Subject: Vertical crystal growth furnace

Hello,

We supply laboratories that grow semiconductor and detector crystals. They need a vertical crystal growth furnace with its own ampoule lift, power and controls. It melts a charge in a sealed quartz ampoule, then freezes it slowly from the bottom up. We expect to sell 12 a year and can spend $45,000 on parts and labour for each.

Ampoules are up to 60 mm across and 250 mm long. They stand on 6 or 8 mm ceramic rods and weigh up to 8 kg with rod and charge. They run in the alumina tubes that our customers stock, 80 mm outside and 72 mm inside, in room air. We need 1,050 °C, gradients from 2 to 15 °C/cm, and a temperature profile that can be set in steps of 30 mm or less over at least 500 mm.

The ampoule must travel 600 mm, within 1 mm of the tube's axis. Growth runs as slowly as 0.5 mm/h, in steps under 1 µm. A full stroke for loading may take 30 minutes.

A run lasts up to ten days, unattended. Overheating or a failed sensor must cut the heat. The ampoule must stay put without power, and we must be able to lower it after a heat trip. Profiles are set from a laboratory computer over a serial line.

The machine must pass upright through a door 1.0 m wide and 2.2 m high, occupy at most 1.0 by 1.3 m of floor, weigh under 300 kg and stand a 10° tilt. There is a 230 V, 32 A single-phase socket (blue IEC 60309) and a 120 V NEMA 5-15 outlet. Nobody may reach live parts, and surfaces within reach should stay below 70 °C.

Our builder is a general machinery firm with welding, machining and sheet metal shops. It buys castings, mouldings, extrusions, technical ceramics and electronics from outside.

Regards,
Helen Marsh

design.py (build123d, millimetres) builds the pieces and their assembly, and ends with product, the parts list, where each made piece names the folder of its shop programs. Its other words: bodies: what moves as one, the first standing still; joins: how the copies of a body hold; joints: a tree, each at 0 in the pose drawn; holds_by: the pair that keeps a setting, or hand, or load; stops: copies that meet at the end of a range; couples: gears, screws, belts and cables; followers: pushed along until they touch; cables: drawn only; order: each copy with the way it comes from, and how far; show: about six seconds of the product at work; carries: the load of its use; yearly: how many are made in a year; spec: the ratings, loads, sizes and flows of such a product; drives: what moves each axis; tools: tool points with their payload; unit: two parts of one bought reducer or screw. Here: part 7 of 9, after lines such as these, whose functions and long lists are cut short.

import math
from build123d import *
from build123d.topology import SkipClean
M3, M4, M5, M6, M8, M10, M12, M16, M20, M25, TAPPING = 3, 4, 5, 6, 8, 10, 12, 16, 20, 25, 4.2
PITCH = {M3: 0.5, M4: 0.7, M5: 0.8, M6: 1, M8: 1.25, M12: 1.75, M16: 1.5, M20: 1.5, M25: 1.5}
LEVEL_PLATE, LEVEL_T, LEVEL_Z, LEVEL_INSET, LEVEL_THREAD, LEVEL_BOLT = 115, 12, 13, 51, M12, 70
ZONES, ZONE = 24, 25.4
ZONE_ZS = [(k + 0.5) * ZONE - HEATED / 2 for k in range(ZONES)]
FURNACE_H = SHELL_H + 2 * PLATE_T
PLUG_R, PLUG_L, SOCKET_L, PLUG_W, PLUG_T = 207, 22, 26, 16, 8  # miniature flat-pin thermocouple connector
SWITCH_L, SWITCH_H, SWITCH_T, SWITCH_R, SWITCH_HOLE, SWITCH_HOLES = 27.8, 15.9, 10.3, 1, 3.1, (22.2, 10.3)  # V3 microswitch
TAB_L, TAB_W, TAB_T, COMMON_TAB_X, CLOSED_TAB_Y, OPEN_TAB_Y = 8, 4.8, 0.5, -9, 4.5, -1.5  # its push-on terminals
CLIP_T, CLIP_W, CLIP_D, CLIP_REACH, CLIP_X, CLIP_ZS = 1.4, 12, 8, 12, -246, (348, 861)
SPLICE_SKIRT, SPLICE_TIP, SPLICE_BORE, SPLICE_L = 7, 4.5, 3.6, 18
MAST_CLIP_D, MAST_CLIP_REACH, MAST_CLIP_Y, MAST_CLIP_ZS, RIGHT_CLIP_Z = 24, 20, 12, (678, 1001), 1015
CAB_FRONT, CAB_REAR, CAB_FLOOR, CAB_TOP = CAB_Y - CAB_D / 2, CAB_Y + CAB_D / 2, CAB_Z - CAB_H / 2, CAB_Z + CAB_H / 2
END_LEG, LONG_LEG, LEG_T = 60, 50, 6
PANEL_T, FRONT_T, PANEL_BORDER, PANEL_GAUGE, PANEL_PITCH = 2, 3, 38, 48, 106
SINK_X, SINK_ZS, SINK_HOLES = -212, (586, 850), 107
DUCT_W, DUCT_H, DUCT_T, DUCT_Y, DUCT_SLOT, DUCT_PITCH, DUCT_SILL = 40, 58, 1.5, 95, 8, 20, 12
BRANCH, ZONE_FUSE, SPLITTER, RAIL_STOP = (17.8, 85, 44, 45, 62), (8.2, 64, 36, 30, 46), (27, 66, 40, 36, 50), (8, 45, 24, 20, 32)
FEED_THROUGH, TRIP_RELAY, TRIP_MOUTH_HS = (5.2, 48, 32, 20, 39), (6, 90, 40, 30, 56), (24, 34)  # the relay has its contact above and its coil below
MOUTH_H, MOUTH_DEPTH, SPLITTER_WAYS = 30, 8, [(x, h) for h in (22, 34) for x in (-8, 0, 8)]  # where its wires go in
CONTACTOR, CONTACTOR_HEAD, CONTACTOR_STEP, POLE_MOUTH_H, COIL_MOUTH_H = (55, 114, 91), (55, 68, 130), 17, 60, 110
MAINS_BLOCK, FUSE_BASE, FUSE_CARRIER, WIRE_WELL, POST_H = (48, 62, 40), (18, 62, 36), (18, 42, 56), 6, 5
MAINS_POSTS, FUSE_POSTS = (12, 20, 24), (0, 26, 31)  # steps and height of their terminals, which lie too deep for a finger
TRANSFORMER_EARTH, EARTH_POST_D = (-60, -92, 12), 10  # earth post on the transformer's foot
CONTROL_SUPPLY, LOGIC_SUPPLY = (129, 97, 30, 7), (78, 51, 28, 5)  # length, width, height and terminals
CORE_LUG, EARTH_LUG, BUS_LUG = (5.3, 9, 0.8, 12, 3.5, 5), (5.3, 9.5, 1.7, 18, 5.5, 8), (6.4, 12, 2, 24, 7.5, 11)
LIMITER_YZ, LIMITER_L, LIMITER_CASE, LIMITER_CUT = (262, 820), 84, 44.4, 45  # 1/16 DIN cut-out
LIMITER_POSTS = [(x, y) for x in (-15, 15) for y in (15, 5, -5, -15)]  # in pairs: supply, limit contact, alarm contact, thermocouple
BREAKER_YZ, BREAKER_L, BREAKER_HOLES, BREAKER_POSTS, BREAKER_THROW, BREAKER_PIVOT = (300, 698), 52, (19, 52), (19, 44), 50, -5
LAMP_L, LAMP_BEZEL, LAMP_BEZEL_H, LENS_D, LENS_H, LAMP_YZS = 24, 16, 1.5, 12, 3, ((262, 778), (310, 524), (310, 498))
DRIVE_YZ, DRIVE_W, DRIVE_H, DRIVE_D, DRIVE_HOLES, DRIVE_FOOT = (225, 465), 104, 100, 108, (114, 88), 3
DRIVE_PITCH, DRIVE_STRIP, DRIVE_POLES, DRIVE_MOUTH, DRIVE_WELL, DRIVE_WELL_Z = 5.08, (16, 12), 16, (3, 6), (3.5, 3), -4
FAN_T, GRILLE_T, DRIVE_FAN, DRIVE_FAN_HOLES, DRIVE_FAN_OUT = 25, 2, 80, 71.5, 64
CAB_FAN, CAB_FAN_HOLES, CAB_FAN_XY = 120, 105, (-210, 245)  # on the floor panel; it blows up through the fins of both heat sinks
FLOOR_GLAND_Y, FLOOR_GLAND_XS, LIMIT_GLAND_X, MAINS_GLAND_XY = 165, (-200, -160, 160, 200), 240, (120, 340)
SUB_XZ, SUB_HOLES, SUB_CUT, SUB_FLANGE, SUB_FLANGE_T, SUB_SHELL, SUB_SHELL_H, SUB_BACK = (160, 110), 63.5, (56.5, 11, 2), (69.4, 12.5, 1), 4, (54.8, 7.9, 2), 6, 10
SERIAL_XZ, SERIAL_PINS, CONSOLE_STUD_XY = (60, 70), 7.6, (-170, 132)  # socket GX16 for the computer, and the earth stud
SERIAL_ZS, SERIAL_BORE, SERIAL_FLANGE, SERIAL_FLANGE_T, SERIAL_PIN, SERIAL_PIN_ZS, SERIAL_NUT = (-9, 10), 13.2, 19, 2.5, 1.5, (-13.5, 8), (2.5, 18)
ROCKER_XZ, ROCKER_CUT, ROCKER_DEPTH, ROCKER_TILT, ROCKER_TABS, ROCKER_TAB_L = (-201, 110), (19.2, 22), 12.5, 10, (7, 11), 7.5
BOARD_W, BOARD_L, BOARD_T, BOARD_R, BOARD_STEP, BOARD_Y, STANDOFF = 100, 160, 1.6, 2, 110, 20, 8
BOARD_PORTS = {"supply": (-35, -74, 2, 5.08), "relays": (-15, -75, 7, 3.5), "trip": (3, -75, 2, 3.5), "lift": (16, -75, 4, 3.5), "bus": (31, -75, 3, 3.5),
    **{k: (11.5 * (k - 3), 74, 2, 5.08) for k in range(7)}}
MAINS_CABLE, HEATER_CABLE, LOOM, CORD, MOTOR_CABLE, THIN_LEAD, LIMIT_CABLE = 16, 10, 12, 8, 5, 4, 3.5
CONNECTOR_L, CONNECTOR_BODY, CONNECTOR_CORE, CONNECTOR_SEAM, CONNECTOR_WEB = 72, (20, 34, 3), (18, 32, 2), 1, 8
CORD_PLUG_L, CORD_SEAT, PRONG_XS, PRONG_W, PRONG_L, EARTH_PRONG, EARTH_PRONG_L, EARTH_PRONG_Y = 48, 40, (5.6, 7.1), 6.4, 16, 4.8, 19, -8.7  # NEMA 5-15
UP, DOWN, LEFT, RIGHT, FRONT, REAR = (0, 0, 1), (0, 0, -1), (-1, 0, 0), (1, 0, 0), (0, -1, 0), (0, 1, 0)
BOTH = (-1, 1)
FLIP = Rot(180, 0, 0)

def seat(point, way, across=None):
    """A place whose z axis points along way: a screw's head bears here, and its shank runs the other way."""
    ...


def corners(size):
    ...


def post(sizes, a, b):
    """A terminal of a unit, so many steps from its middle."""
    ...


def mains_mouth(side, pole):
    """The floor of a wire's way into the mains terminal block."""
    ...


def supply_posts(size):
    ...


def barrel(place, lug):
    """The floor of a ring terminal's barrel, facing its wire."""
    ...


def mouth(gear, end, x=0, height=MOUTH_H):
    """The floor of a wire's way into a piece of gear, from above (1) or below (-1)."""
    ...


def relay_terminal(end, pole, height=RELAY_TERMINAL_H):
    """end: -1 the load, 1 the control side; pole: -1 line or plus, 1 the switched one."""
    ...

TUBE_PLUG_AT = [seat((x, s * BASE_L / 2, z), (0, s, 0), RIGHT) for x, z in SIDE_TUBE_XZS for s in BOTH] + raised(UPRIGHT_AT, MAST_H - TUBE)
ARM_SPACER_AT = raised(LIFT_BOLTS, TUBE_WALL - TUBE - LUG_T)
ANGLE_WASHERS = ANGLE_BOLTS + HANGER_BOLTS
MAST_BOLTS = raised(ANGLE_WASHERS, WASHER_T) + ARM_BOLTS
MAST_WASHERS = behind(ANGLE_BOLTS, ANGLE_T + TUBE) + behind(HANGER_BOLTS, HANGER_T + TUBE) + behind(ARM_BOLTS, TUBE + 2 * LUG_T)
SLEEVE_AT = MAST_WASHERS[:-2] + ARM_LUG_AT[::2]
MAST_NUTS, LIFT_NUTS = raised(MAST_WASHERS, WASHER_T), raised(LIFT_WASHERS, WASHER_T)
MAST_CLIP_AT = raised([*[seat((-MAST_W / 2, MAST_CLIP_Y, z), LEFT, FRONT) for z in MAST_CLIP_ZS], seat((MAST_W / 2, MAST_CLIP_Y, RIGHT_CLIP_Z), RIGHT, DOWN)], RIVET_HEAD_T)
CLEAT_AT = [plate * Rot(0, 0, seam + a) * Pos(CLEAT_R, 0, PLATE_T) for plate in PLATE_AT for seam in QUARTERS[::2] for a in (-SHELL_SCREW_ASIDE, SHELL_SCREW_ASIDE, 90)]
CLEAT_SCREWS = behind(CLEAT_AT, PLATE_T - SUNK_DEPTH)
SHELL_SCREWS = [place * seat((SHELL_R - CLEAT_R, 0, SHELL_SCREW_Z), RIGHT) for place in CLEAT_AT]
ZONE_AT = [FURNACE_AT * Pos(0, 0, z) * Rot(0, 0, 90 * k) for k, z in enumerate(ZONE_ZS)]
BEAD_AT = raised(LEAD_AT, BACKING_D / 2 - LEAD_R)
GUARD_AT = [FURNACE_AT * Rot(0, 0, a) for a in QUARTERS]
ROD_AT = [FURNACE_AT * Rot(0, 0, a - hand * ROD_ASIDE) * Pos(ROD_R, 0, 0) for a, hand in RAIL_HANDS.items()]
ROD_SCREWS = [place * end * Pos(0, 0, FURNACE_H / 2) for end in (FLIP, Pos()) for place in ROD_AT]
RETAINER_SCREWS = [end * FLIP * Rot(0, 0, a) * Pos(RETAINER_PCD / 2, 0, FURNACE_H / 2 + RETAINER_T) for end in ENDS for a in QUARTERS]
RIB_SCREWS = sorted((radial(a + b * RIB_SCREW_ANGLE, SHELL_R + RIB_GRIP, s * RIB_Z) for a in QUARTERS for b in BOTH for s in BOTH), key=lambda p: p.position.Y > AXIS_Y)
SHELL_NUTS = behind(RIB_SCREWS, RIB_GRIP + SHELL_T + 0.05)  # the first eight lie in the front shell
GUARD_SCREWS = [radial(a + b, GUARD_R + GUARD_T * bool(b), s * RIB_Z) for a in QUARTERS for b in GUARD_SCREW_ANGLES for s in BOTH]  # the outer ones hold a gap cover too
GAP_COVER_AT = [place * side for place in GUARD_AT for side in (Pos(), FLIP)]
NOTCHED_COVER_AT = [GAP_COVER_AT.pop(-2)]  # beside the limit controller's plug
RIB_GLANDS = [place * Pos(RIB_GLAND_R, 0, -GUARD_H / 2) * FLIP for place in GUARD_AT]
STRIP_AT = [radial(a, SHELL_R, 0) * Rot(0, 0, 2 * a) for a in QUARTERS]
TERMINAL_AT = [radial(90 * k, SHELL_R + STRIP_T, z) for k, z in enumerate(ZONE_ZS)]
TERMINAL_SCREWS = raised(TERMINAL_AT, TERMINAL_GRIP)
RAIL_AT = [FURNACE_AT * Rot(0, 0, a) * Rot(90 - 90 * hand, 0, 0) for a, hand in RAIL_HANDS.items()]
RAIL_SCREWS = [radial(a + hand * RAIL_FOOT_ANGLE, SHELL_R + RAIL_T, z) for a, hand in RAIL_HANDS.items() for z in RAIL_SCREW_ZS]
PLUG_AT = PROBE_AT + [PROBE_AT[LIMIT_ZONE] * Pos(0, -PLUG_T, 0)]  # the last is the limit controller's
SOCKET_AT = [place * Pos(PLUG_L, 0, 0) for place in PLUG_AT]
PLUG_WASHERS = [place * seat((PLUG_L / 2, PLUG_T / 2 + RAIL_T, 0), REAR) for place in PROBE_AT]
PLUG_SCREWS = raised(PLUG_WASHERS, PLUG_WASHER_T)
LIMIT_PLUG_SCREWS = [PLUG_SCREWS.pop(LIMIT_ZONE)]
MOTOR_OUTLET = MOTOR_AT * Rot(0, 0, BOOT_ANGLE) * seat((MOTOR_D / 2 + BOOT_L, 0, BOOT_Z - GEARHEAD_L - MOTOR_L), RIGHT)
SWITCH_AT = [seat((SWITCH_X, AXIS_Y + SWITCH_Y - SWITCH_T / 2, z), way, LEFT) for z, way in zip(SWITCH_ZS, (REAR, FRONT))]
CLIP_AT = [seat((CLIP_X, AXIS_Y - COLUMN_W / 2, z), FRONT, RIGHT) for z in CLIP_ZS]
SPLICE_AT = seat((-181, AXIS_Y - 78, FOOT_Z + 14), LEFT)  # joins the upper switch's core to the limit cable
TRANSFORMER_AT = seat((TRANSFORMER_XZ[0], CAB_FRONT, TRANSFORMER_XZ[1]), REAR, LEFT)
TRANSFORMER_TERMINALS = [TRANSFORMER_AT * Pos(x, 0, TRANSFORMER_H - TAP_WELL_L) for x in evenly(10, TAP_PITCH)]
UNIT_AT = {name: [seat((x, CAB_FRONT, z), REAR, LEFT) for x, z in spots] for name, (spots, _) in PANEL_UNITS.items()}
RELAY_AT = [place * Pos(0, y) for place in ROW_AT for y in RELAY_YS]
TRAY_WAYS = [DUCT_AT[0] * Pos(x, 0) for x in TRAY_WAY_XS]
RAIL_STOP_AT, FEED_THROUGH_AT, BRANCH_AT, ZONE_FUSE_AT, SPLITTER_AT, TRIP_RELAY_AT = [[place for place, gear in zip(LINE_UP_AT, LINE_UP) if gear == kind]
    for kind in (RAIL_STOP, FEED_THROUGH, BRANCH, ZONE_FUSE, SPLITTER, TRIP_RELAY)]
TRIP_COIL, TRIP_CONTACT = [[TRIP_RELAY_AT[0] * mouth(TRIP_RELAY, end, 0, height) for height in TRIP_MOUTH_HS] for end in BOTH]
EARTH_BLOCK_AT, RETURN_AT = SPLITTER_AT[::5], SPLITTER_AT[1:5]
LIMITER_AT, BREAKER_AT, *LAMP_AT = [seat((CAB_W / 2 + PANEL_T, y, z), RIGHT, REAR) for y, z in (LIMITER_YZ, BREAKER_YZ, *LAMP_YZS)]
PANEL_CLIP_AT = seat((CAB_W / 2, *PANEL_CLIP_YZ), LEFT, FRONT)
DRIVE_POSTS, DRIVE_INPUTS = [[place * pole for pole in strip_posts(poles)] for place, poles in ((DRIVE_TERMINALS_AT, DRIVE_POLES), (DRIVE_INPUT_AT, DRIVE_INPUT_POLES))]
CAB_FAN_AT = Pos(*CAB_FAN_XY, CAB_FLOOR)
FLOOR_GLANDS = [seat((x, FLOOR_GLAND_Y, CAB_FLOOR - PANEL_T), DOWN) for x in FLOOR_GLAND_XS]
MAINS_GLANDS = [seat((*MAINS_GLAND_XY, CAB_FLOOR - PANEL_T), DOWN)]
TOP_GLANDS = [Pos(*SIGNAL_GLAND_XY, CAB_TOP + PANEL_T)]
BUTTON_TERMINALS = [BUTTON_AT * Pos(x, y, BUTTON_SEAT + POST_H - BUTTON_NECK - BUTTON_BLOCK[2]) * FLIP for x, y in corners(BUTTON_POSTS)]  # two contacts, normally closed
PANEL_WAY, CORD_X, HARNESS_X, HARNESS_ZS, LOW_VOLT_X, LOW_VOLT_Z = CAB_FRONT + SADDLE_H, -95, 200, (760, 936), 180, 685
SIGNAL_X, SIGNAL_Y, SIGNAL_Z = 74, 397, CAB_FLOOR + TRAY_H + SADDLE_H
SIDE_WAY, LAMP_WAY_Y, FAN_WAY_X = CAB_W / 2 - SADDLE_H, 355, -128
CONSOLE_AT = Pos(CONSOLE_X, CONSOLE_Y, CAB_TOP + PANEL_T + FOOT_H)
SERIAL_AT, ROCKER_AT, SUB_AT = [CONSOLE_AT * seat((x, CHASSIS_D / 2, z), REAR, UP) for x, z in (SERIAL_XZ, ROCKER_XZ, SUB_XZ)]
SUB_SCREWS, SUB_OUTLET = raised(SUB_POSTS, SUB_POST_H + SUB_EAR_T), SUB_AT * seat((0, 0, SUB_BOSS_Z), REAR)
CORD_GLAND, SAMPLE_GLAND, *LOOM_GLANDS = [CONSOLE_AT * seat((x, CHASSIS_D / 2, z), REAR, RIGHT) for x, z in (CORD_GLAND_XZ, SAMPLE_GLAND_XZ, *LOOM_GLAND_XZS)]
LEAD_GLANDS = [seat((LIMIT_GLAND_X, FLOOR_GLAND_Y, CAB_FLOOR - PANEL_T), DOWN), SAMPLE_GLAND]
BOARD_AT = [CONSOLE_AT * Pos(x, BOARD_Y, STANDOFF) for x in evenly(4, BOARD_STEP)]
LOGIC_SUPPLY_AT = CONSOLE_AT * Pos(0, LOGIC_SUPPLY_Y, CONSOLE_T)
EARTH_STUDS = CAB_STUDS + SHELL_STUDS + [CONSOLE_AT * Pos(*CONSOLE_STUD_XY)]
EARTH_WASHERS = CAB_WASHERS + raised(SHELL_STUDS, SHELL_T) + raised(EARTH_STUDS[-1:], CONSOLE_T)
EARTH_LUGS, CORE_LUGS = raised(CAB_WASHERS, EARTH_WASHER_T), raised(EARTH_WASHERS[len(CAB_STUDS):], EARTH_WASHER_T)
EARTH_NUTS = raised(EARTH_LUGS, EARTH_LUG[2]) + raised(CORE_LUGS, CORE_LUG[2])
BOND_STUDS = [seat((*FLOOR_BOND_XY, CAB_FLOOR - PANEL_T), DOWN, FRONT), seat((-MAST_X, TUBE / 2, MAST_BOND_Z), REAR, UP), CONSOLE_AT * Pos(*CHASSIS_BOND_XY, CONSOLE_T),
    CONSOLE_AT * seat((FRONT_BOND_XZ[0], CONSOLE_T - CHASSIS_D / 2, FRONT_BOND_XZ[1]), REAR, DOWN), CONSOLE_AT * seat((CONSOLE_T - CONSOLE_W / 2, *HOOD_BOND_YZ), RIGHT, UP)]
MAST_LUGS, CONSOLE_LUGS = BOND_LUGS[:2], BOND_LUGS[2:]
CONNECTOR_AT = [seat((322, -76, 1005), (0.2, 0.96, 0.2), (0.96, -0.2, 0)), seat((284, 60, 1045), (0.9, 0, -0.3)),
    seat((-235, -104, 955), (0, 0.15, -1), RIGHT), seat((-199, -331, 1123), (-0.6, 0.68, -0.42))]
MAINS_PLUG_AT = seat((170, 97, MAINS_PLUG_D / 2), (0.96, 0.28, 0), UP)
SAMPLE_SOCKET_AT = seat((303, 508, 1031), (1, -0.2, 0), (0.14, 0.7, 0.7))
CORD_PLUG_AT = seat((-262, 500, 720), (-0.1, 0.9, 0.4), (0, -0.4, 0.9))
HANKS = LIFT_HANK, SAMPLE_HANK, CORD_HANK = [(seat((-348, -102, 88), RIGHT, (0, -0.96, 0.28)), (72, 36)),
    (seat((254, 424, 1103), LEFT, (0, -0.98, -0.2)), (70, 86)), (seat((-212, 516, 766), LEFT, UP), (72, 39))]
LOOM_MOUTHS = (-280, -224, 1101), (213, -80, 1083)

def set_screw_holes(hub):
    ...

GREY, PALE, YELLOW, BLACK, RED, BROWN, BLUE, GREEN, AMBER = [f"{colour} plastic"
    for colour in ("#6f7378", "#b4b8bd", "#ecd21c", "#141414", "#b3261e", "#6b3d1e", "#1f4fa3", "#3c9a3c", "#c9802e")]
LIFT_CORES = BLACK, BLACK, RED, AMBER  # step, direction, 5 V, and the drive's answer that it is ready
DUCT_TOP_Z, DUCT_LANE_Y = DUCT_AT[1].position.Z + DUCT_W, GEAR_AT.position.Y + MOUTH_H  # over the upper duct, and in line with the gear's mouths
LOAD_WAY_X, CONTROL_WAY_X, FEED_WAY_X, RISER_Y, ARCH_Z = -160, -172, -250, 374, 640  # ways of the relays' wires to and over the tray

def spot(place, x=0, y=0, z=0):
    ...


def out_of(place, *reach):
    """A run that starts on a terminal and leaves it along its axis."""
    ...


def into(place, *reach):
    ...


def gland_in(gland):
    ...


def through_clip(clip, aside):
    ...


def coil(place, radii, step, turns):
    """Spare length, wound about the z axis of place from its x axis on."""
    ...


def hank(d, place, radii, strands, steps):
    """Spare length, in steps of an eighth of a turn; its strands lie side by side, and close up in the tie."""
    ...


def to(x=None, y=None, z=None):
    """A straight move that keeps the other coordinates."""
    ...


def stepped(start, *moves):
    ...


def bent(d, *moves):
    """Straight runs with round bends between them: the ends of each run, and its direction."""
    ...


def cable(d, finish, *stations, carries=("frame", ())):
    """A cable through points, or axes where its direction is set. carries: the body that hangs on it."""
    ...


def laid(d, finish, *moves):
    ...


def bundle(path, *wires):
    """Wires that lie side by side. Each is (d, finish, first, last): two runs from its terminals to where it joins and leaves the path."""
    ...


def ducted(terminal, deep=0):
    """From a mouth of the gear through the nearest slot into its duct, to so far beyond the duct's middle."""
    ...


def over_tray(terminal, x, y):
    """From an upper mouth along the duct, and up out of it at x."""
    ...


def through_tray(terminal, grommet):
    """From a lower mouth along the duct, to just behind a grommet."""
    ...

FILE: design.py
def heater_cables():
    """Thirteen FEP cores of 1 mm2 in a silicone sheath for each side: from its gland, by the inline connector, to six fuses, a return block and the earth block."""
    to_connector = [
        [(215, -204, 1104), (241, -192, 1047), (270, -174, 1004), (301, -147, 993)],
        [(4, -3, 1095), (30, 10, 1055), (90, 45, 1034), (180, 60, 1036), (228, 60, 1058)],
        [(-216, -200, 1106), (-233, -167, 1082), (-235, -126, 1060), (-235, -113, 1020)],
        [(-14, -412, 1110), (-51, -410, 1104), (-100, -400, 1118), (-136, -390, 1138), (-163, -370, 1145)],
    ]
    to_cabinet = [
        [*bent(HEATER_CABLE, *through_clip(MAST_CLIP_AT[2], 5)), (324, 56, 985), (330, 66, 901), (330, 76, 672), (328, 62, 326), (305, 110, 150), (215, 240, 100),
            *coil(Pos(98, 238, 96) * Rot(0, 0, 45), (85, 85), 10, 0.625), (165, 158, 125), (198, 165, 200)],
        [(346, 46, 1000), (340, 38, 955), (328, 32, 900), (326, 28, 620), (326, 26, 340), (310, 80, 130), (180, 250, 50),
            *coil(Pos(-70, 270, 42) * Rot(0, 0, 45), (125, 125), 10, 1.75), (110, 190, 90), (158, 168, 190)],
        [(-235, -92, 860), (-280, -72, 790), (-335, -29, 717), (-338, 14, 600), (-338, 52, 476), (-336, 76, 330), (-300, 125, 170), (-200, 155, 105),
            *coil(Pos(-115, 275, 96) * Rot(0, 0, -90), (112, 100), 10, 1.875), (-162, 168, 190)],
        [(-244, -276, 1100), (-260, -185, 1076), (-262, -126, 1056), (-262, -112, 1000), (-266, -102, 912), (-338, -52, 718), (-348, 21, 525), (-348, 66, 403),
            (-340, 98, 290), (-305, 150, 180), (-215, 180, 135), *coil(Pos(-135, 275, 128) * Rot(0, 0, -90), (88, 82), 10, 1.75), (-204, 185, 200)],
    ]
    for side, row in enumerate((3, 2, 1, 0)):
        coupled = [spot(CONNECTOR_AT[side], z=k * CONNECTOR_L / 2) for k in (-1, -0.125, 0.125, 1)]
        connector, grommet = (f"connector {side + 1}", coupled), TRAY_WAYS[row + 1]
        inside = bent(HEATER_CABLE, gland_in(FLOOR_GLANDS[row])[0], to(z=grommet.position.Z), spot(grommet, z=-55), spot(grommet, z=6))
        yield cable(HEATER_CABLE, GREY, *bent(HEATER_CABLE, *gland_in(RIB_GLANDS[side])[2:0:-1]), *to_connector[side], *bent(HEATER_CABLE, *coupled[:2]), carries=connector)
        yield cable(HEATER_CABLE, GREY, *bent(HEATER_CABLE, *coupled[2:]), *to_cabinet[side], *inside, carries=connector)
        for fuse, way_in in zip(ZONE_FUSE_AT[6 * row:], SPLITTER_WAYS):
            yield laid(1.8, RED, *through_tray(fuse * mouth(ZONE_FUSE, -1), grommet))
            yield laid(1.8, BLUE, *through_tray(RETURN_AT[row] * mouth(SPLITTER, -1, *way_in), grommet))
        yield laid(1.8, GREEN, *through_tray(EARTH_BLOCK_AT[0] * mouth(SPLITTER, -1, *SPLITTER_WAYS[row + 1]), grommet))


def mains_post(side, pole):
    """Line (-1), neutral (0) or earth (1) of the mains terminal block, on the cord's side (1) or the other."""
    return UNIT_AT["Mains terminal block"][0] * mains_mouth(side, pole)


def control_posts():
    """Of the control supply: plus twice, minus twice, earth, line and neutral."""
    return [UNIT_AT["Control supply"][0] * place for place in supply_posts(CONTROL_SUPPLY)]


def contactor_post(end, pole):
    return UNIT_AT["Contactor"][0] * mouth(CONTACTOR, end, CONTACTOR_STEP * pole, POLE_MOUTH_H)


def contactor_head_posts(end):
    """Of the coil (-1) or the auxiliary contact (1)."""
    return [UNIT_AT["Contactor"][0] * mouth(CONTACTOR_HEAD, end, CONTACTOR_STEP * s, COIL_MOUTH_H) for s in BOTH]


def mains_wiring():
    """The cord to its terminal block; and from the contactor's line side, by two fuses, to the control supply."""
    stripped = Vector(CORD_X, PANEL_WAY, 865)
    spiral = [(43, 88), (-55, 116), (-129, 178), (-140, 290), (-40, 395), (120, 405), (225, 310), (190, 190), (59, 141), (-30, 161), (-92, 240), (-50, 345),
        (70, 380), (175, 330), (160, 250), (60, 215), (-40, 255), (-20, 325)]
    floor = [(x, y, MAINS_CABLE / 2 + 2) for x, y in spiral] + [(50, 350, 22), (105, 345, 85), (*MAINS_GLAND_XY, 190)]
    yield cable(MAINS_CABLE, BLACK, *out_of(MAINS_PLUG_AT * FLIP), *floor, *bent(MAINS_CABLE, gland_in(MAINS_GLANDS[0])[0], to(z=395), to(CORD_X, PANEL_WAY), stripped))
    for pole, colour in zip((-1, 0, 1), (BROWN, BLUE, GREEN)):
        yield laid(4.5, colour, mains_post(1, pole).position, to(x=CORD_X - 5 * pole), stripped)
    for n, (holder, colour) in enumerate(zip(UNIT_AT["Fuse holder"], (BROWN, BLUE))):
        line, load, feed = holder * post(FUSE_POSTS, 0, 1), holder * post(FUSE_POSTS, 0, -1), control_posts()[5 + n]
        yield laid(2.5, colour, *out_of(contactor_post(1, BOTH[n]), 56 - 4 * n), to(x=line.position.X), to(z=line.position.Z), line.position)
        yield laid(2.5, colour, *out_of(load, 16 + 6 * (1 - n)), to(x=feed.position.X + 54 * n, z=feed.position.Z), to(x=feed.position.X), feed.position)


def earth_wiring():
    """From the two earth blocks to each panel's stud and to the transformer, from the floor panel to the mast, and from the terminal block to the control supply."""
    floor, switch, front, rear, top, drive = [barrel(lug, EARTH_LUG) for lug in EARTH_LUGS]
    left, right = [[place * mouth(SPLITTER, -1, *way_in) for way_in in SPLITTER_WAYS] for place in EARTH_BLOCK_AT]
    core = TRANSFORMER_AT * Pos(*TRANSFORMER_EARTH) * seat((0, -5, -4), FRONT)
    for way_in, aside, run in zip(right[:2] + right[3:5], corners((4.6, 4.6)), (into(floor, 30), into(switch, 30), into(front, 140), into(core, 50))):
        grommet = TRAY_WAYS[-1] * Pos(*aside)
        yield laid(4.5, GREEN, *through_tray(way_in, grommet)[:-1], spot(grommet, z=-45), *run)
    grommet = TRAY_WAYS[0] * Pos(0, 3.3)
    yield laid(4.5, GREEN, *ducted(left[0])[:-1], to(z=grommet.position.Z), to(x=grommet.position.X), spot(grommet, z=-45), *into(drive, 30))
    slack = [to(x=rear.position.X + 60), to(z=545), to(x=rear.position.X + 30), to(z=405), to(x=rear.position.X, y=440)]  # lets the rear panel stand aside
    yield laid(4.5, GREEN, *ducted(right[5], -4), *slack, *into(rear, 25))
    yield laid(4.5, GREEN, *out_of(barrel(MAST_LUGS[0], EARTH_LUG), 25), *into(barrel(MAST_LUGS[1], EARTH_LUG), 25))
    yield laid(4.5, GREEN, *ducted(right[2]), *ducted(left[5])[::-1])
    yield laid(4.5, GREEN, *over_tray(EARTH_BLOCK_AT[0] * mouth(SPLITTER, 1), top.position.X, DUCT_LANE_Y + 10), *into(top, 40))
    earth = control_posts()[4].position
    yield laid(2.5, GREEN, *out_of(mains_post(-1, 1), 24), to(y=CAB_FRONT + MAINS_BLOCK[2] + 6), to(x=-60), to(z=earth.Z), to(x=earth.X), earth)


def limiter_post(k):
    return LIMITER_AT * Pos(*LIMITER_POSTS[k], -LIMITER_L) * FLIP


def sheath_end(posts):
    """Where a cable is stripped in front of its terminals on the stepper drive."""
    return (spot(posts[0], z=26) + spot(posts[-1], z=26)) / 2


def drive_cores(posts, *colours):
    return [cable(1.4, colour, sheath_end(posts), *out_of(terminal, 9)[::-1], spot(terminal, z=-DRIVE_MOUTH[1])) for terminal, colour in zip(posts, colours)]


def mains_harness():
    """By breaker and contactor to the transformer; by stop button and trip relay to the limit controller, and by its contact to the contactor's coil."""
    path = stepped((HARNESS_X, DUCT_LANE_Y, DUCT_TOP_Z), to(z=HARNESS_ZS[0]), to(y=PANEL_WAY), to(z=HARNESS_ZS[1]), to(x=70))
    limiter = [out_of(limiter_post(k), 39 - 4 * k) for k in range(4)]
    button = [[*out_of(place, 26 + 6 * k), to(x=HARNESS_X)] for k, place in enumerate(BUTTON_TERMINALS[:2])]
    trip = [[*out_of(place, MOUTH_DEPTH + 12), to(x=HARNESS_X + DUCT_PITCH), to(z=DUCT_TOP_Z + 40)] for place in TRIP_CONTACT]
    coils = [out_of(place, 78 + 4 * k) for k, place in enumerate(contactor_head_posts(-1))]
    inner, outer = [(4.5, GREEN, out_of(mains_post(-1, 1), 26), over_tray(EARTH_BLOCK_AT[1] * mouth(SPLITTER, 1), HARNESS_X, DUCT_LANE_Y))], []
    for n, (s, colour) in enumerate(zip(BOTH, (BROWN, BLUE))):
        load, line = [out_of(BREAKER_AT * Pos(x, y, -PANEL_T - BREAKER_L) * FLIP, 58 - y / 7) for x, y in corners(BREAKER_POSTS)[2 * n:2 * n + 2]]
        fused = [*out_of(control_posts()[5 + n], 12), to(x=-60 + 3 * n), to(y=PANEL_WAY - 4), to(z=960 - 3 * n), to(x=50)]
        inner += [(4.5, colour, out_of(mains_post(-1, n - 1), 26), line), (2.5, colour, fused, (button[0], limiter[1])[n])]
        outer += [(4.5, colour, load, [*out_of(contactor_post(1, s), 36 + 5 * s), to(x=HARNESS_X + 3 * s), to(z=HARNESS_ZS[0] + 30)]),
            (4.5, colour, out_of(contactor_post(-1, s), 57 + 3 * s), [*out_of(TRANSFORMER_TERMINALS[n], 26 + 6 * n), to(z=HARNESS_ZS[0])])]
    yield from bundle(path, *inner, *outer, (2.5, BROWN, button[1], trip[0]), (2.5, BROWN, trip[1], limiter[0]),
        (2.5, BROWN, limiter[3], coils[0]), (2.5, BLUE, coils[1], limiter[1]))
    yield laid(2.5, BROWN, *out_of(limiter_post(0), 18), *into(limiter_post(2), 18))


def control_harness():
    """24 V, apart from the mains: to the fan, by the stop button alone to the drive's terminals, and to the lamps for alarm, control on and heat on."""
    across = stepped((-68, PANEL_WAY, 760), to(z=LOW_VOLT_Z), to(x=LOW_VOLT_X))
    plus, drive_plus, minus, drive_minus = [[*out_of(place, 12), to(x=-55)] for place in control_posts()[:4]]
    stop_in, stop_out = [[*out_of(place, 38 + 6 * k), to(x=LOW_VOLT_X)] for k, place in enumerate(BUTTON_TERMINALS[2:])]
    alarm = out_of(limiter_post(4), 53)
    heat_in, heat_out = [[*out_of(place, 24 - 6 * k), to(y=172 + 6 * k), to(x=LOW_VOLT_X)] for k, place in enumerate(contactor_head_posts(1))]
    lamps = [[out_of(lamp * Pos(3 * s, 0, -LAMP_L) * FLIP, 14 - 2 * s) for s in BOTH] for lamp in LAMP_AT]
    common = [*lamps[0][1], to(z=LOW_VOLT_Z), to(x=LOW_VOLT_X)]
    drive = [over_tray(terminal * mouth(FEED_THROUGH, 1), LOW_VOLT_X, DUCT_LANE_Y + 8 + 2 * n) for n, terminal in enumerate(FEED_THROUGH_AT[:2])]
    fan = [[spot(CAB_FAN_AT, CAB_FAN / 2, -40, FAN_T / 2 + s), to(x=FAN_WAY_X + s), to(y=PANEL_WAY), to(z=LOW_VOLT_Z + s), to(y=PANEL_WAY + MAINS_CABLE),
        to(x=CORD_X + MAINS_CABLE)] for s in BOTH]
    yield from bundle(
        stepped(*across, to(y=DUCT_LANE_Y + 12), to(z=DUCT_TOP_Z)),
        (1.8, RED, plus, fan[0]), (1.8, BLACK, minus, fan[1]),
        (1.8, RED, drive_plus, stop_in), (1.8, RED, stop_out, drive[0]), (1.8, BLACK, drive_minus, drive[1]),
        (1.8, RED, plus, heat_in), (1.8, RED, heat_in, alarm), (1.8, BLACK, minus, common))
    yield from bundle(
        stepped(*across, to(y=LAMP_WAY_Y), to(x=SIDE_WAY), to(z=625), *[spot(PANEL_CLIP_AT, 0, y, CLIP_T + CLIP_D / 2) for y in (24, -16)], to(x=282), to(z=480)),
        (1.8, RED, alarm, lamps[1][0]), (1.8, RED, heat_out, lamps[2][0]), (1.8, BLACK, common, lamps[1][1]))
    yield laid(1.8, BLACK, *lamps[1][1], *lamps[2][1][::-1])
    yield laid(1.8, RED, *out_of(limiter_post(5), 8), to(y=290), to(z=LAMP_YZS[0][1]), *lamps[0][0][::-1])


def control_wiring():
    """The stepper drive's cable from its six terminals, and the lead of the limit thermocouple."""
    grommet, cores = TRAY_WAYS[0] * Pos(0, -2.3), (RED, BLACK, *LIFT_CORES)
    for terminal, colour in zip(FEED_THROUGH_AT, cores):
        yield laid(1.4, colour, *through_tray(terminal * mouth(FEED_THROUGH, -1), grommet))
    yield laid(6, GREY, spot(grommet, z=6), to(y=DRIVE_YZ[0]), to(z=DRIVE_YZ[1]), sheath_end(DRIVE_INPUTS))
    yield from drive_cores(DRIVE_INPUTS, *cores)
    limit_lead = [(210, -415, 1450), (201, -422, 1395), (220, -415, 1297), (231, -415, 1197), (247, -340, 1152), (266, -240, 1111), (290, -140, 1055),
        (316, -50, 1030), *through_clip(MAST_CLIP_AT[2], -6), (334, 62, 1018), (348, 92, 985), (346, 58, 920), *coil(seat((346, 16, 855), LEFT, REAR), (34, 58), 3, 2), (346, 72, 777), (346, 204, 672), (346, 242, 479),
        (345, 312, 335), (325, 312, 300), (285, 262, 284), (256, 196, 262), (243, 170, 268)]
    parted = spot(limiter_post(6), 18, -22, 14)
    yield cable(THIN_LEAD, YELLOW, spot(SOCKET_AT[-1], SOCKET_L), spot(SOCKET_AT[-1], SOCKET_L + 20), *limit_lead,
        *bent(THIN_LEAD, gland_in(LEAD_GLANDS[0])[0], to(z=400), to(x=SIDE_WAY), to(z=875), to(parted.X, parted.Y), parted))
    for k, colour in ((6, YELLOW), (7, RED)):
        yield laid(1.5, colour, *out_of(limiter_post(k), 14), to(y=parted.Y), parted)


def lift_wiring():
    """The motor's cable and the limit cable, with their spare length in one hank. The upper switch's cable joins the limit cable at the lower switch."""
    drop, to_drive = [(-355, -180, 300), (-354, -182, 190)], [(-346, -150, 160), (-344, -96, 212), (-346, -5, 290), (-372, 72, 405)]
    phases, limits = DRIVE_POSTS[9:13], DRIVE_POSTS[13:]
    beside = lambda points, n: [Vector(point) + (3 * n, -3 * n, 4 * n) for point in points]
    onward = lambda n, posts: [*beside(drop, n), *hank(MOTOR_CABLE, *LIFT_HANK, 6, range(-24 * n - 2, -24 * n - 25, -1)), *beside(to_drive, n), sheath_end(posts)]
    yield cable(MOTOR_CABLE, GREY, *bent(MOTOR_CABLE, *out_of(MOTOR_OUTLET, 2)), (-356, -127, 802), (-375, -117, 730), (-389, -122, 630), (-383, -145, 480), *onward(0, phases))
    yield from drive_cores(phases, RED, BLUE, AMBER, BLACK) + drive_cores(limits, RED, BLACK, AMBER)
    rising, falling = [[spot(clip, s * 1.8, y, CLIP_T + CLIP_D / 2) for clip in CLIP_AT for y in (-9, 9)] for s in (1, -1)]
    lower, upper = [[spot(switch, x, -6) + (0, y, 0) for x, y in ((32, -8), (35, -16))] for switch in SWITCH_AT]
    link = [point - (0, 0, LIMIT_CABLE) for point in lower]
    for switch, ends in zip(SWITCH_AT, ((lower, link), (upper,))):
        yield cable(1.5, RED, *out_of(switch * seat((SWITCH_L / 2 + TAB_L, CLOSED_TAB_Y, 0), RIGHT), 4), ends[0][0])
        yield from [cable(1.5, BLACK, *out_of(switch * seat((COMMON_TAB_X, 1 - SWITCH_H / 2 - TAB_L, 0), RIGHT), 24), end[0]) for end in ends]
    for s, colour, end in ((1, AMBER, lower), (-1, RED, link)):
        yield cable(1.5, colour, *[spot(SPLICE_AT, z=z) + (0, 0, 0.75 * s) for z in (SPLICE_L / 2, -2)], spot(SPLICE_AT, z=-7) + (0, 11, 2 + s), end[0])
    sag = [(-203, -292, 152), (-228, -298, 185), (-244, -292, 270)]
    yield cable(LIMIT_CABLE, PALE, *lower, *sag, *rising[:2], (-262, -292, 382), (-300, -270, 380), (-338, -215, 342), *onward(1, limits))
    yield cable(LIMIT_CABLE, PALE, *upper, (-203, -292, 944), (-232, -296, 920), *falling[:1:-1], (-250, -292, 600), *falling[1::-1],
        *[(x - LIMIT_CABLE, y, z - LIMIT_CABLE) for x, y, z in sag[::-1]], *link[::-1])


def to_board(n, port, pole, height=24):
    """From a lane at some height beyond the edge of board n, through a terminal's mouth to its pad."""
    x, y, poles, pitch = BOARD_PORTS[port]
    out = math.copysign(1, y)
    return [spot(BOARD_AT[n], x - out * (pole - (poles - 1) / 2) * pitch, y + out * reach, BOARD_T + z) for reach, z in ((18, height), (12, 5), (3, 3.5), (0, 0))]


def fanned(start, run):
    """A core that leaves its sheath at start, and follows the lane of its run."""
    lane = [run[0] + (math.copysign(reach, start.X - run[0].X), 0, 6) for reach in (30, 10) if reach + 15 < abs(start.X - run[0].X)]
    return [start, *lane, *run]


def sensor_wiring():
    """The two thermocouple sleeves, each to two boards, and the spare lead for the ampoule."""
    to_mast = [
        [(-280, -158, 1098), (-290, -105, 1088), (-322, -35, 1062)],
        [(213, -40, 1076), (200, 15, 1062), (150, 48, 1066), (0, 52, 1088), (-200, 56, 1092), (-280, 56, 1088), (-316, 34, 1055)],
    ]
    down_mast = [
        [(-329, 9, 625), (-329, 14, 556), (-328, 40, 419), (-326, 80, 281), (-325, 132, 170), (-325, 208, 80), (-325, 299, 27), (-325, 370, 55),
            (-315, 372, 124), (-275, 290, 135)],
        [(-322, 20, 635), (-321, 26, 556), (-324, 54, 440), (-322, 75, 325), (-302, 162, 160), (-304, 225, 80), (-308, 290, 40), (-305, 345, 62), (-292, 335, 116)],
    ]
    floor = [(-233, 168, 125), (-99, 90, 115), (-19, 105, 115), (39, 198, 115), (85, 290, 115), (50, 365, 100), (-40, 345, 70), (-100, 255, 56), (-170, 250, 56),
        (-200, 325, 76)]
    rear = [(-200, 426, 130), (-200, 476, 225), (-190, 482, 300), (-175, 480, 380), (-160, 500, 435), (-150, 552, 520), (-145, 590, 625), (-144, 592, 745),
        (-144, 565, 860), (-144, 515, 975)]
    for n, (gland, boards) in enumerate(zip(LOOM_GLANDS, ((1, 2), (0, 3)))):
        beside = Pos(0, 0, CLIP_T + MAST_CLIP_D / 2) * Rot(0, 30 + 180 * n, 0)
        clipped = bent(LOOM, spot(MAST_CLIP_AT[1] * beside, 0, 8, LOOM / 2), spot(MAST_CLIP_AT[0] * beside, 0, -8, LOOM / 2))
        stripped = spot(gland, z=-12)
        yield cable(LOOM, YELLOW, LOOM_MOUTHS[n], *to_mast[n], *clipped, *down_mast[n], *[(x - 14 * n, y + 22 * n, z - 12 * n) for x, y, z in floor],
            *[(x + (4 * k + 12) * n, y - 14 * n * (y > 540), z) for k, (x, y, z) in enumerate(rear)],
            *bent(LOOM, spot(gland, z=62) - (0, 0, 28), spot(gland, z=44), stripped))
        for board in boards:
            parted = spot(BOARD_AT[board], 45 if board < 2 else -45, 84, 20 + 8 * board)
            yield laid(7, YELLOW, stripped, to(stripped.X + math.copysign(36, parted.X - stripped.X), parted.Y, parted.Z), parted)
            for port in range(6):
                for pole, colour in enumerate((RED, YELLOW)):
                    yield cable(1.2, colour, *fanned(parted, to_board(board, port, pole)))
    loose = coil(seat((212, 410, 1038), RIGHT, REAR), (34, 25), 9, 2.5)
    ends = [spot(SAMPLE_SOCKET_AT, SOCKET_L + x) for x in (8, 0)]
    yield cable(THIN_LEAD, YELLOW, *gland_in(SAMPLE_GLAND)[::-1], (178, 492, 1046), (194, 486, 1018), (206, 460, 1014), *loose,
        *hank(THIN_LEAD, *SAMPLE_HANK, 8, range(61, -3, -1)), (285, 470, 1070), (305, 515, 1112), (315, 545, 1085), *ends, carries=("sample socket", ends[1:]))
    for pole, colour in enumerate((RED, YELLOW)):
        yield cable(1.2, colour, gland_in(SAMPLE_GLAND)[-1], *to_board(3, 6, pole))


def signal_wiring():
    """Each board switches a row of relays by six cores and a common; the first also steps the lift. The trip loop and a serial bus run from board to board."""
    inside, hub = spot(CONSOLE_AT, 30, -76, 52), Vector(-135, SIGNAL_Y, SIGNAL_Z)
    gland = gland_in(TOP_GLANDS[0])[0]
    slack = [to(x=gland.X - 6), to(y=385), to(y=330, z=1240), to(gland.X, gland.Y)]  # lets the console slide on its feet
    yield laid(HEATER_CABLE, GREY, SUB_OUTLET.position, *slack, to(z=CAB_TOP - END_LEG), to(SIGNAL_X, SIGNAL_Y), to(z=SIGNAL_Z), hub)
    yield laid(HEATER_CABLE, GREY, spot(SUB_AT, z=-SUB_BACK), to(y=inside.Y), to(x=inside.X), inside)
    for n, z in enumerate(SINK_ZS):
        path, cores = stepped((CONTROL_WAY_X, CAB_FRONT, z), to(y=RISER_Y), to(z=SIGNAL_Z), to(y=SIGNAL_Y), hub), []
        for row, s in zip((2 * n, 2 * n + 1), BOTH):
            relays = sorted(RELAY_AT[6 * row:6 * row + 6], key=lambda place: place.position.Y)
            commons = [relay * relay_terminal(1, -1) for relay in relays]
            cores += [(RED, commons[-1])] + [(BLACK, relay * relay_terminal(1, 1)) for relay in relays]
            for a, b in zip(commons, commons[1:]):
                yield laid(1.2, RED, a.position, a.position + (9, 0, 3 * s), to(y=b.position.Y), b.position)
            for pole in range(7):
                yield cable(1.2, BLACK if pole else RED, *fanned(inside, to_board(row, "relays", pole, 30)))
        yield from bundle(path, *[(1.2, colour, out_of(terminal, 15), [hub]) for colour, terminal in cores])
    for pole, (terminal, colour) in enumerate(zip(FEED_THROUGH_AT[2:], LIFT_CORES)):
        yield cable(1.2, colour, *fanned(inside, to_board(0, "lift", pole, 30)))
        yield laid(1.2, colour, *over_tray(terminal * mouth(FEED_THROUGH, 1), -180, DUCT_LANE_Y + 1.5 * pole), to(z=SIGNAL_Z - 4), hub - (15, 0, 0), hub)
    for source, n in (((3, "lift", 2), 3), *[((n + 1, "trip", 1), n) for n in range(3)]):
        yield cable(1.2, AMBER, *to_board(*source, 36)[::-1], *to_board(n, "trip", 0, 36))
    for n, (terminal, port, colour) in enumerate(zip(TRIP_COIL, ("trip", "supply"), (AMBER, BLACK))):
        yield cable(1.2, colour, *fanned(inside, to_board(0, port, 1, 30)))
        yield laid(1.2, colour, *ducted(terminal, -12), to(x=FEED_WAY_X + 6), to(y=DUCT_LANE_Y + 1.5 * n), to(z=SIGNAL_Z), to(y=SIGNAL_Y), hub)
    for pole, colour in enumerate((AMBER, BLUE, BLACK)):
        cup = SERIAL_AT * Rot(0, 0, 90 * pole) * Pos(SERIAL_PINS / 2, 0, SERIAL_PIN_ZS[0]) * FLIP
        yield cable(1.2, colour, *out_of(cup, 12), spot(CONSOLE_AT, 150, -20, 50 + pole), *to_board(3, "bus", pole))
        for n in range(3):
            yield cable(1.2, colour, *to_board(n, "bus", pole)[::-1], *to_board(n + 1, "bus", pole))


def console_supply():
    """The console's own cord, by the rocker switch to the 5 V supply, and on to the boards."""
    *inputs, earth, minus, plus = [LOGIC_SUPPLY_AT * place for place in supply_posts(LOGIC_SUPPLY)]
    stripped, lug = gland_in(CORD_GLAND)[-1], barrel(CORE_LUGS[-1], CORE_LUG)
    by_wall = lambda n: [spot(CONSOLE_AT, x, y, z + 3 * n)
        for x, y, z in ((-218, 85, 76), (-224, 50, 64), (-224, -40, 50), (-220, -85, 46), (-180, -120, 44), (-10, -120, 44))]
    plugged = out_of(CORD_PLUG_AT, CORD_SEAT)
    yield cable(CORD, BLACK, *bent(CORD, stripped, to(y=488), to(z=1020)), (-232, 498, 900), (-230, 522, 845), *hank(CORD, *CORD_HANK, 3, range(2, 28)), (-232, 505, 680),
        (-250, 482, 694), *bent(CORD, *plugged), carries=("cord plug", plugged))
    for n, colour in enumerate((BROWN, BLUE)):
        line, load = [ROCKER_AT * Pos(x, y, -ROCKER_DEPTH - ROCKER_TAB_L) * FLIP for x, y in corners(ROCKER_TABS)[n::2]]
        yield cable(2.5, colour, stripped, stripped + (0, -16, 18), *into(line, 14))
        yield cable(2.5, colour, *out_of(load), *by_wall(n), *into(inputs[n], 18))
    yield cable(2.5, GREEN, stripped, stripped + (40, -4, -12), *into(lug, 8, 18))
    yield cable(2.5, GREEN, *out_of(lug, 8, 18), stripped + (30, -20, 20), *by_wall(2), *into(earth, 18))
    chassis, front, hood = [barrel(place, CORE_LUG) for place in CONSOLE_LUGS]
    yield laid(2.5, GREEN, chassis.position, to(x=front.position.X), *into(front))
    yield laid(2.5, GREEN, *out_of(chassis, 25), to(z=hood.position.Z + 160), *into(hood, 160))  # long enough to lift the hood off
    for pole, (colour, source) in enumerate(((RED, plus), (BLACK, minus))):
        for inner, outer in ((1, 0), (2, 3)):
            yield cable(1.8, colour, source.position, *fanned(spot(source, z=18), to_board(inner, "supply", pole, 26)))
            yield cable(1.8, colour, *to_board(inner, "supply", pole, 18)[::-1], *to_board(outer, "supply", pole, 18))


# ---------------------------------------------------------------- product: helpers
def names(piece, places):
    return [f"{piece}-{k + 1}" for k in range(places if isinstance(places, int) else len(places))]


def xyz(point):
    return [round(v, 4) for v in point]


def way(place, axis=UP):
    return xyz(spot(place, *axis) - place.position)


def made(material, finish, *pieces, **more):
    return {piece: {"folder": piece.lower().replace(" ", "_"), "material": material, "finish": finish, **more} for piece in pieces}


def standard(size, finish, *pieces):
    return {piece: {"bought": size, "finish": finish} for piece in pieces}


def unit(name, material, finish, grams, threads=(), **more):
    return {"bought": name, "material": material, "finish": finish, "grams": grams, **({"threads": threads} if threads else {}), **more}


def thread(d, start, end, male=False, pitch=None):
    return [{"male": male, "d": d, "pitch": pitch or PITCH[d], "from": xyz(start), "to": xyz(end)}]


def axial(d, z0, z1, male=False, pitch=None, holes=((0, 0),)):
    return [t for hole in holes for t in thread(d, (*hole, z0), (*hole, z1), male, pitch)]

def tapped(d, depth, places, origin):
    return [t for place in places for t in thread(d, spot(origin.inverse() * place), spot(origin.inverse() * place, z=-depth))]


def set_screw_threads(hub):
    bore, d, _ = hub
    return tapped(M5, (d - bore) / 2, set_screw_holes(hub), Pos())


def joined(kind, firsts, seconds):
    """Joins in turn; where the second list is shorter, each of its copies takes an equal share of the first."""
    return [[first, seconds[k * len(seconds) // len(firsts)], kind] for k, first in enumerate(firsts)]


def put(copies, direction=None, travel=0, **more):
    return {"put": [copies] if isinstance(copies, str) else copies, **({"from": list(direction), "travel": travel} if direction else {}), **more}


def fit(piece, places, travel, first=0, last=None, axis=UP, after=None):
    """Each copy goes in along its own axis, after a move across it if one is given; those that come the same way share a step."""
    steps = {}
    for copy, place in list(zip(names(piece, places), places))[first:last]:
        steps.setdefault(tuple(way(place, axis)), []).append(copy)
    if after:
        return [put(copies, path=[[travel * v for v in direction], list(after)]) for direction, copies in steps.items()]
    return [put(copies, direction, travel) for direction, copies in steps.items()]


def group(name, *steps):
    return {"group": name, "steps": list(steps)}


def hinge(name, place, axis=UP, **more):
    return {"name": name, "type": "hinge", "on": "frame", "moves": name, "at": xyz(place.position), "axis": way(place, axis), **more}


# ---------------------------------------------------------------- product: order of assembly
def earth_steps(first, last):
    """Earth points, in a sheet that is still on the bench."""
    lugs = fit("Earth lug", EARTH_LUGS, 20, first, last) + fit("Core lug", CORE_LUGS, 20, max(first - len(EARTH_LUGS), 0), max(last - len(EARTH_LUGS), 0))
    studs = fit("Earth stud", EARTH_STUDS, 20, first, last, DOWN) + fit("Earth lock washer", EARTH_WASHERS, 20, first, last)
    return studs + lugs + fit("Earth nut", EARTH_NUTS, 20, first, last)


def bond_steps(k):
    # The stud is welded on before its piece is coated, and masked; it is listed here with its lug and nut
    lug = (names("Mast lug", MAST_LUGS) + names("Console lug", CONSOLE_LUGS))[k]
    return [put(copy, way(BOND_STUDS[k]), 20) for copy in (f"Bonding stud-{k + 1}", lug, f"Bonding washer-{k + 1}", f"Bonding nut-{k + 1}")]


def mast_nut_steps(first, last):
    """Two are the lower angle's, two the upper one's, four the hangers' and two the arms'."""
    return fit("Mast washer", MAST_WASHERS, 30, first, last) + fit("Mast nut", MAST_NUTS, 30, first, last)


def frame_steps():
    yield put("Cross tube-1")
    yield put("Side tube-1", LEFT, 60)
    yield put("Side tube-2", RIGHT, 60)
    for copies in (names("Cross tube", 3)[1:], names("Levelling plate", 4), names("Base post", 4), names("Side tube", 4)[2:],
        ["Left upright-1", "Right upright-1"], "Crossbar-1"):
        yield put(copies, UP, 80)
    yield from fit("Crush sleeve", SLEEVE_AT, 55, axis=DOWN, after=(0, 100, 0)) + fit("Tube plug", TUBE_PLUG_AT, 30) + bond_steps(1)
    for n in range(1, 5):
        yield group(f"jack {n}", put(f"Jack bolt-{n}"), put(f"Jack nut-{n}", DOWN, LEVEL_BOLT))
        yield put(f"@jack {n}", UP, 60)
    for n in (1, 2):
        yield group(f"arm {n}", put(f"Lift arm-{n}"), put(f"Arm lug-{2 * n - 1}", LEFT, 30), put(f"Arm lug-{2 * n}", RIGHT, 30))
        yield put(f"@arm {n}", FRONT, 80)
    yield put(names("Arm spacer", ARM_SPACER_AT), FRONT, 40)
    yield put(["Furnace angle-1", "Furnace angle-2", "Mast hanger-1", "Mast hanger-2"], REAR, 60)
    yield from fit("Angle washer", ANGLE_WASHERS, 60) + fit("Mast bolt", MAST_BOLTS, 90) + mast_nut_steps(0, 2) + mast_nut_steps(8, 10)


def furnace_steps():
    yield put("End plate-1")
    yield from fit("Shell cleat", CLEAT_AT, 20, 0, 6) + fit("Cleat screw", CLEAT_SCREWS, 20, 0, 6)
    yield put("Retainer-1", DOWN, 20)
    yield from fit("Retainer screw", RETAINER_SCREWS, 15, 0, 4)
    yield put(names("Tie rod", ROD_AT), UP, 30)
    yield from fit("Rod screw", ROD_SCREWS, 25, 0, 4)
    yield put("Tube adapter-1", UP, 30)
    yield put("End disc-1", UP, FURNACE_H)
    for n, (place, z) in enumerate(zip(ZONE_AT, ZONE_ZS), 1):
        rods, outward, drop = [f"Lead rod-{2 * n - 1}", f"Lead rod-{2 * n}"], way(place, RIGHT), round(FURNACE_H / 2 + ZONE - z)
        yield group(f"coil {n}", put(f"Coil former-{n}"), put(f"Element-{n}", in_place="wound"), put(rods, outward, 30))  # welded on the bench
        yield group(f"zone {n}", put(f"Heater ring-{n}"), put(f"Backing ring-{n}", UP, 30), put(f"@coil {n}", UP, 30), put(f"Slit filler-{n}", outward, 150))
        yield put(f"@zone {n}", UP, drop)
        yield put(f"Zone gasket-{n}", UP, drop)
    yield put("End disc-2", UP, 80)
    yield group("top plate", put("End plate-2"), *fit("Shell cleat", CLEAT_AT, 20, 6), *fit("Cleat screw", CLEAT_SCREWS, 20, 6))
    yield put("@top plate", UP, 40)  # a draw bar through the bore pulls it down on the rods, against the gaskets' 2.3 kN, until its screws are in
    yield from fit("Rod screw", ROD_SCREWS, 25, 4)
    for n, (half, side) in enumerate((("Front shell", FRONT), ("Rear shell", REAR))):
        yield group(half.lower(), put(f"{half}-1"), *fit("Shell nut", SHELL_NUTS, 10, 8 * n, 8 * n + 8), *earth_steps(2 * n + 6, 2 * n + 8))
        yield put(f"@{half.lower()}", side, 220)
    yield from fit("Shell screw", SHELL_SCREWS, 20)
    yield put("Process tube-1", UP, FURNACE_H + 10)
    yield put("Tube adapter-2", UP, 80)
    yield put("Retainer-2", UP, 20)
    yield from fit("Retainer screw", RETAINER_SCREWS, 15, 4)
    yield from fit("Lead bead", BEAD_AT, 40) + fit("Terminal strip", STRIP_AT, 30)
    for n, place in enumerate(GUARD_AT, 1):
        yield group(f"rib {n}", put(f"Lower rib-{n}"), put(f"Rib gland-{n}", DOWN, 20))
        yield put(f"@rib {n}", way(place, RIGHT), 130)
    yield from fit("Upper rib", GUARD_AT, 60, axis=RIGHT) + fit("Rib screw", RIB_SCREWS, 50)
    yield from fit("Zone terminal", TERMINAL_AT, 30) + fit("Terminal screw", TERMINAL_SCREWS, 30)
    yield put("Grommet-1", DOWN, 20)
    yield from fit("Connector rail", RAIL_AT, 40, axis=RIGHT) + fit("Rail screw", RAIL_SCREWS, 60)
    for n, place in enumerate(PLUG_AT, 1):
        yield put([f"Thermocouple sheath-{n}", f"Thermocouple plug-{n}"], way(place, RIGHT), 190)
    yield from fit("Plug washer", PLUG_WASHERS, 12) + fit("Plug screw", PLUG_SCREWS, 12) + fit("Twin plug screw", LIMIT_PLUG_SCREWS, 20)
    yield from fit("Thermocouple socket", SOCKET_AT, 20, 0, ZONES, RIGHT) + fit("Thermocouple socket", SOCKET_AT, 40, ZONES, axis=RIGHT)
    yield from fit("Guard", GUARD_AT, 80, axis=RIGHT) + fit("Gap cover", GAP_COVER_AT, 80, axis=RIGHT)
    yield from fit("Notched gap cover", NOTCHED_COVER_AT, 80, axis=RIGHT) + fit("Guard screw", GUARD_SCREWS, 15)
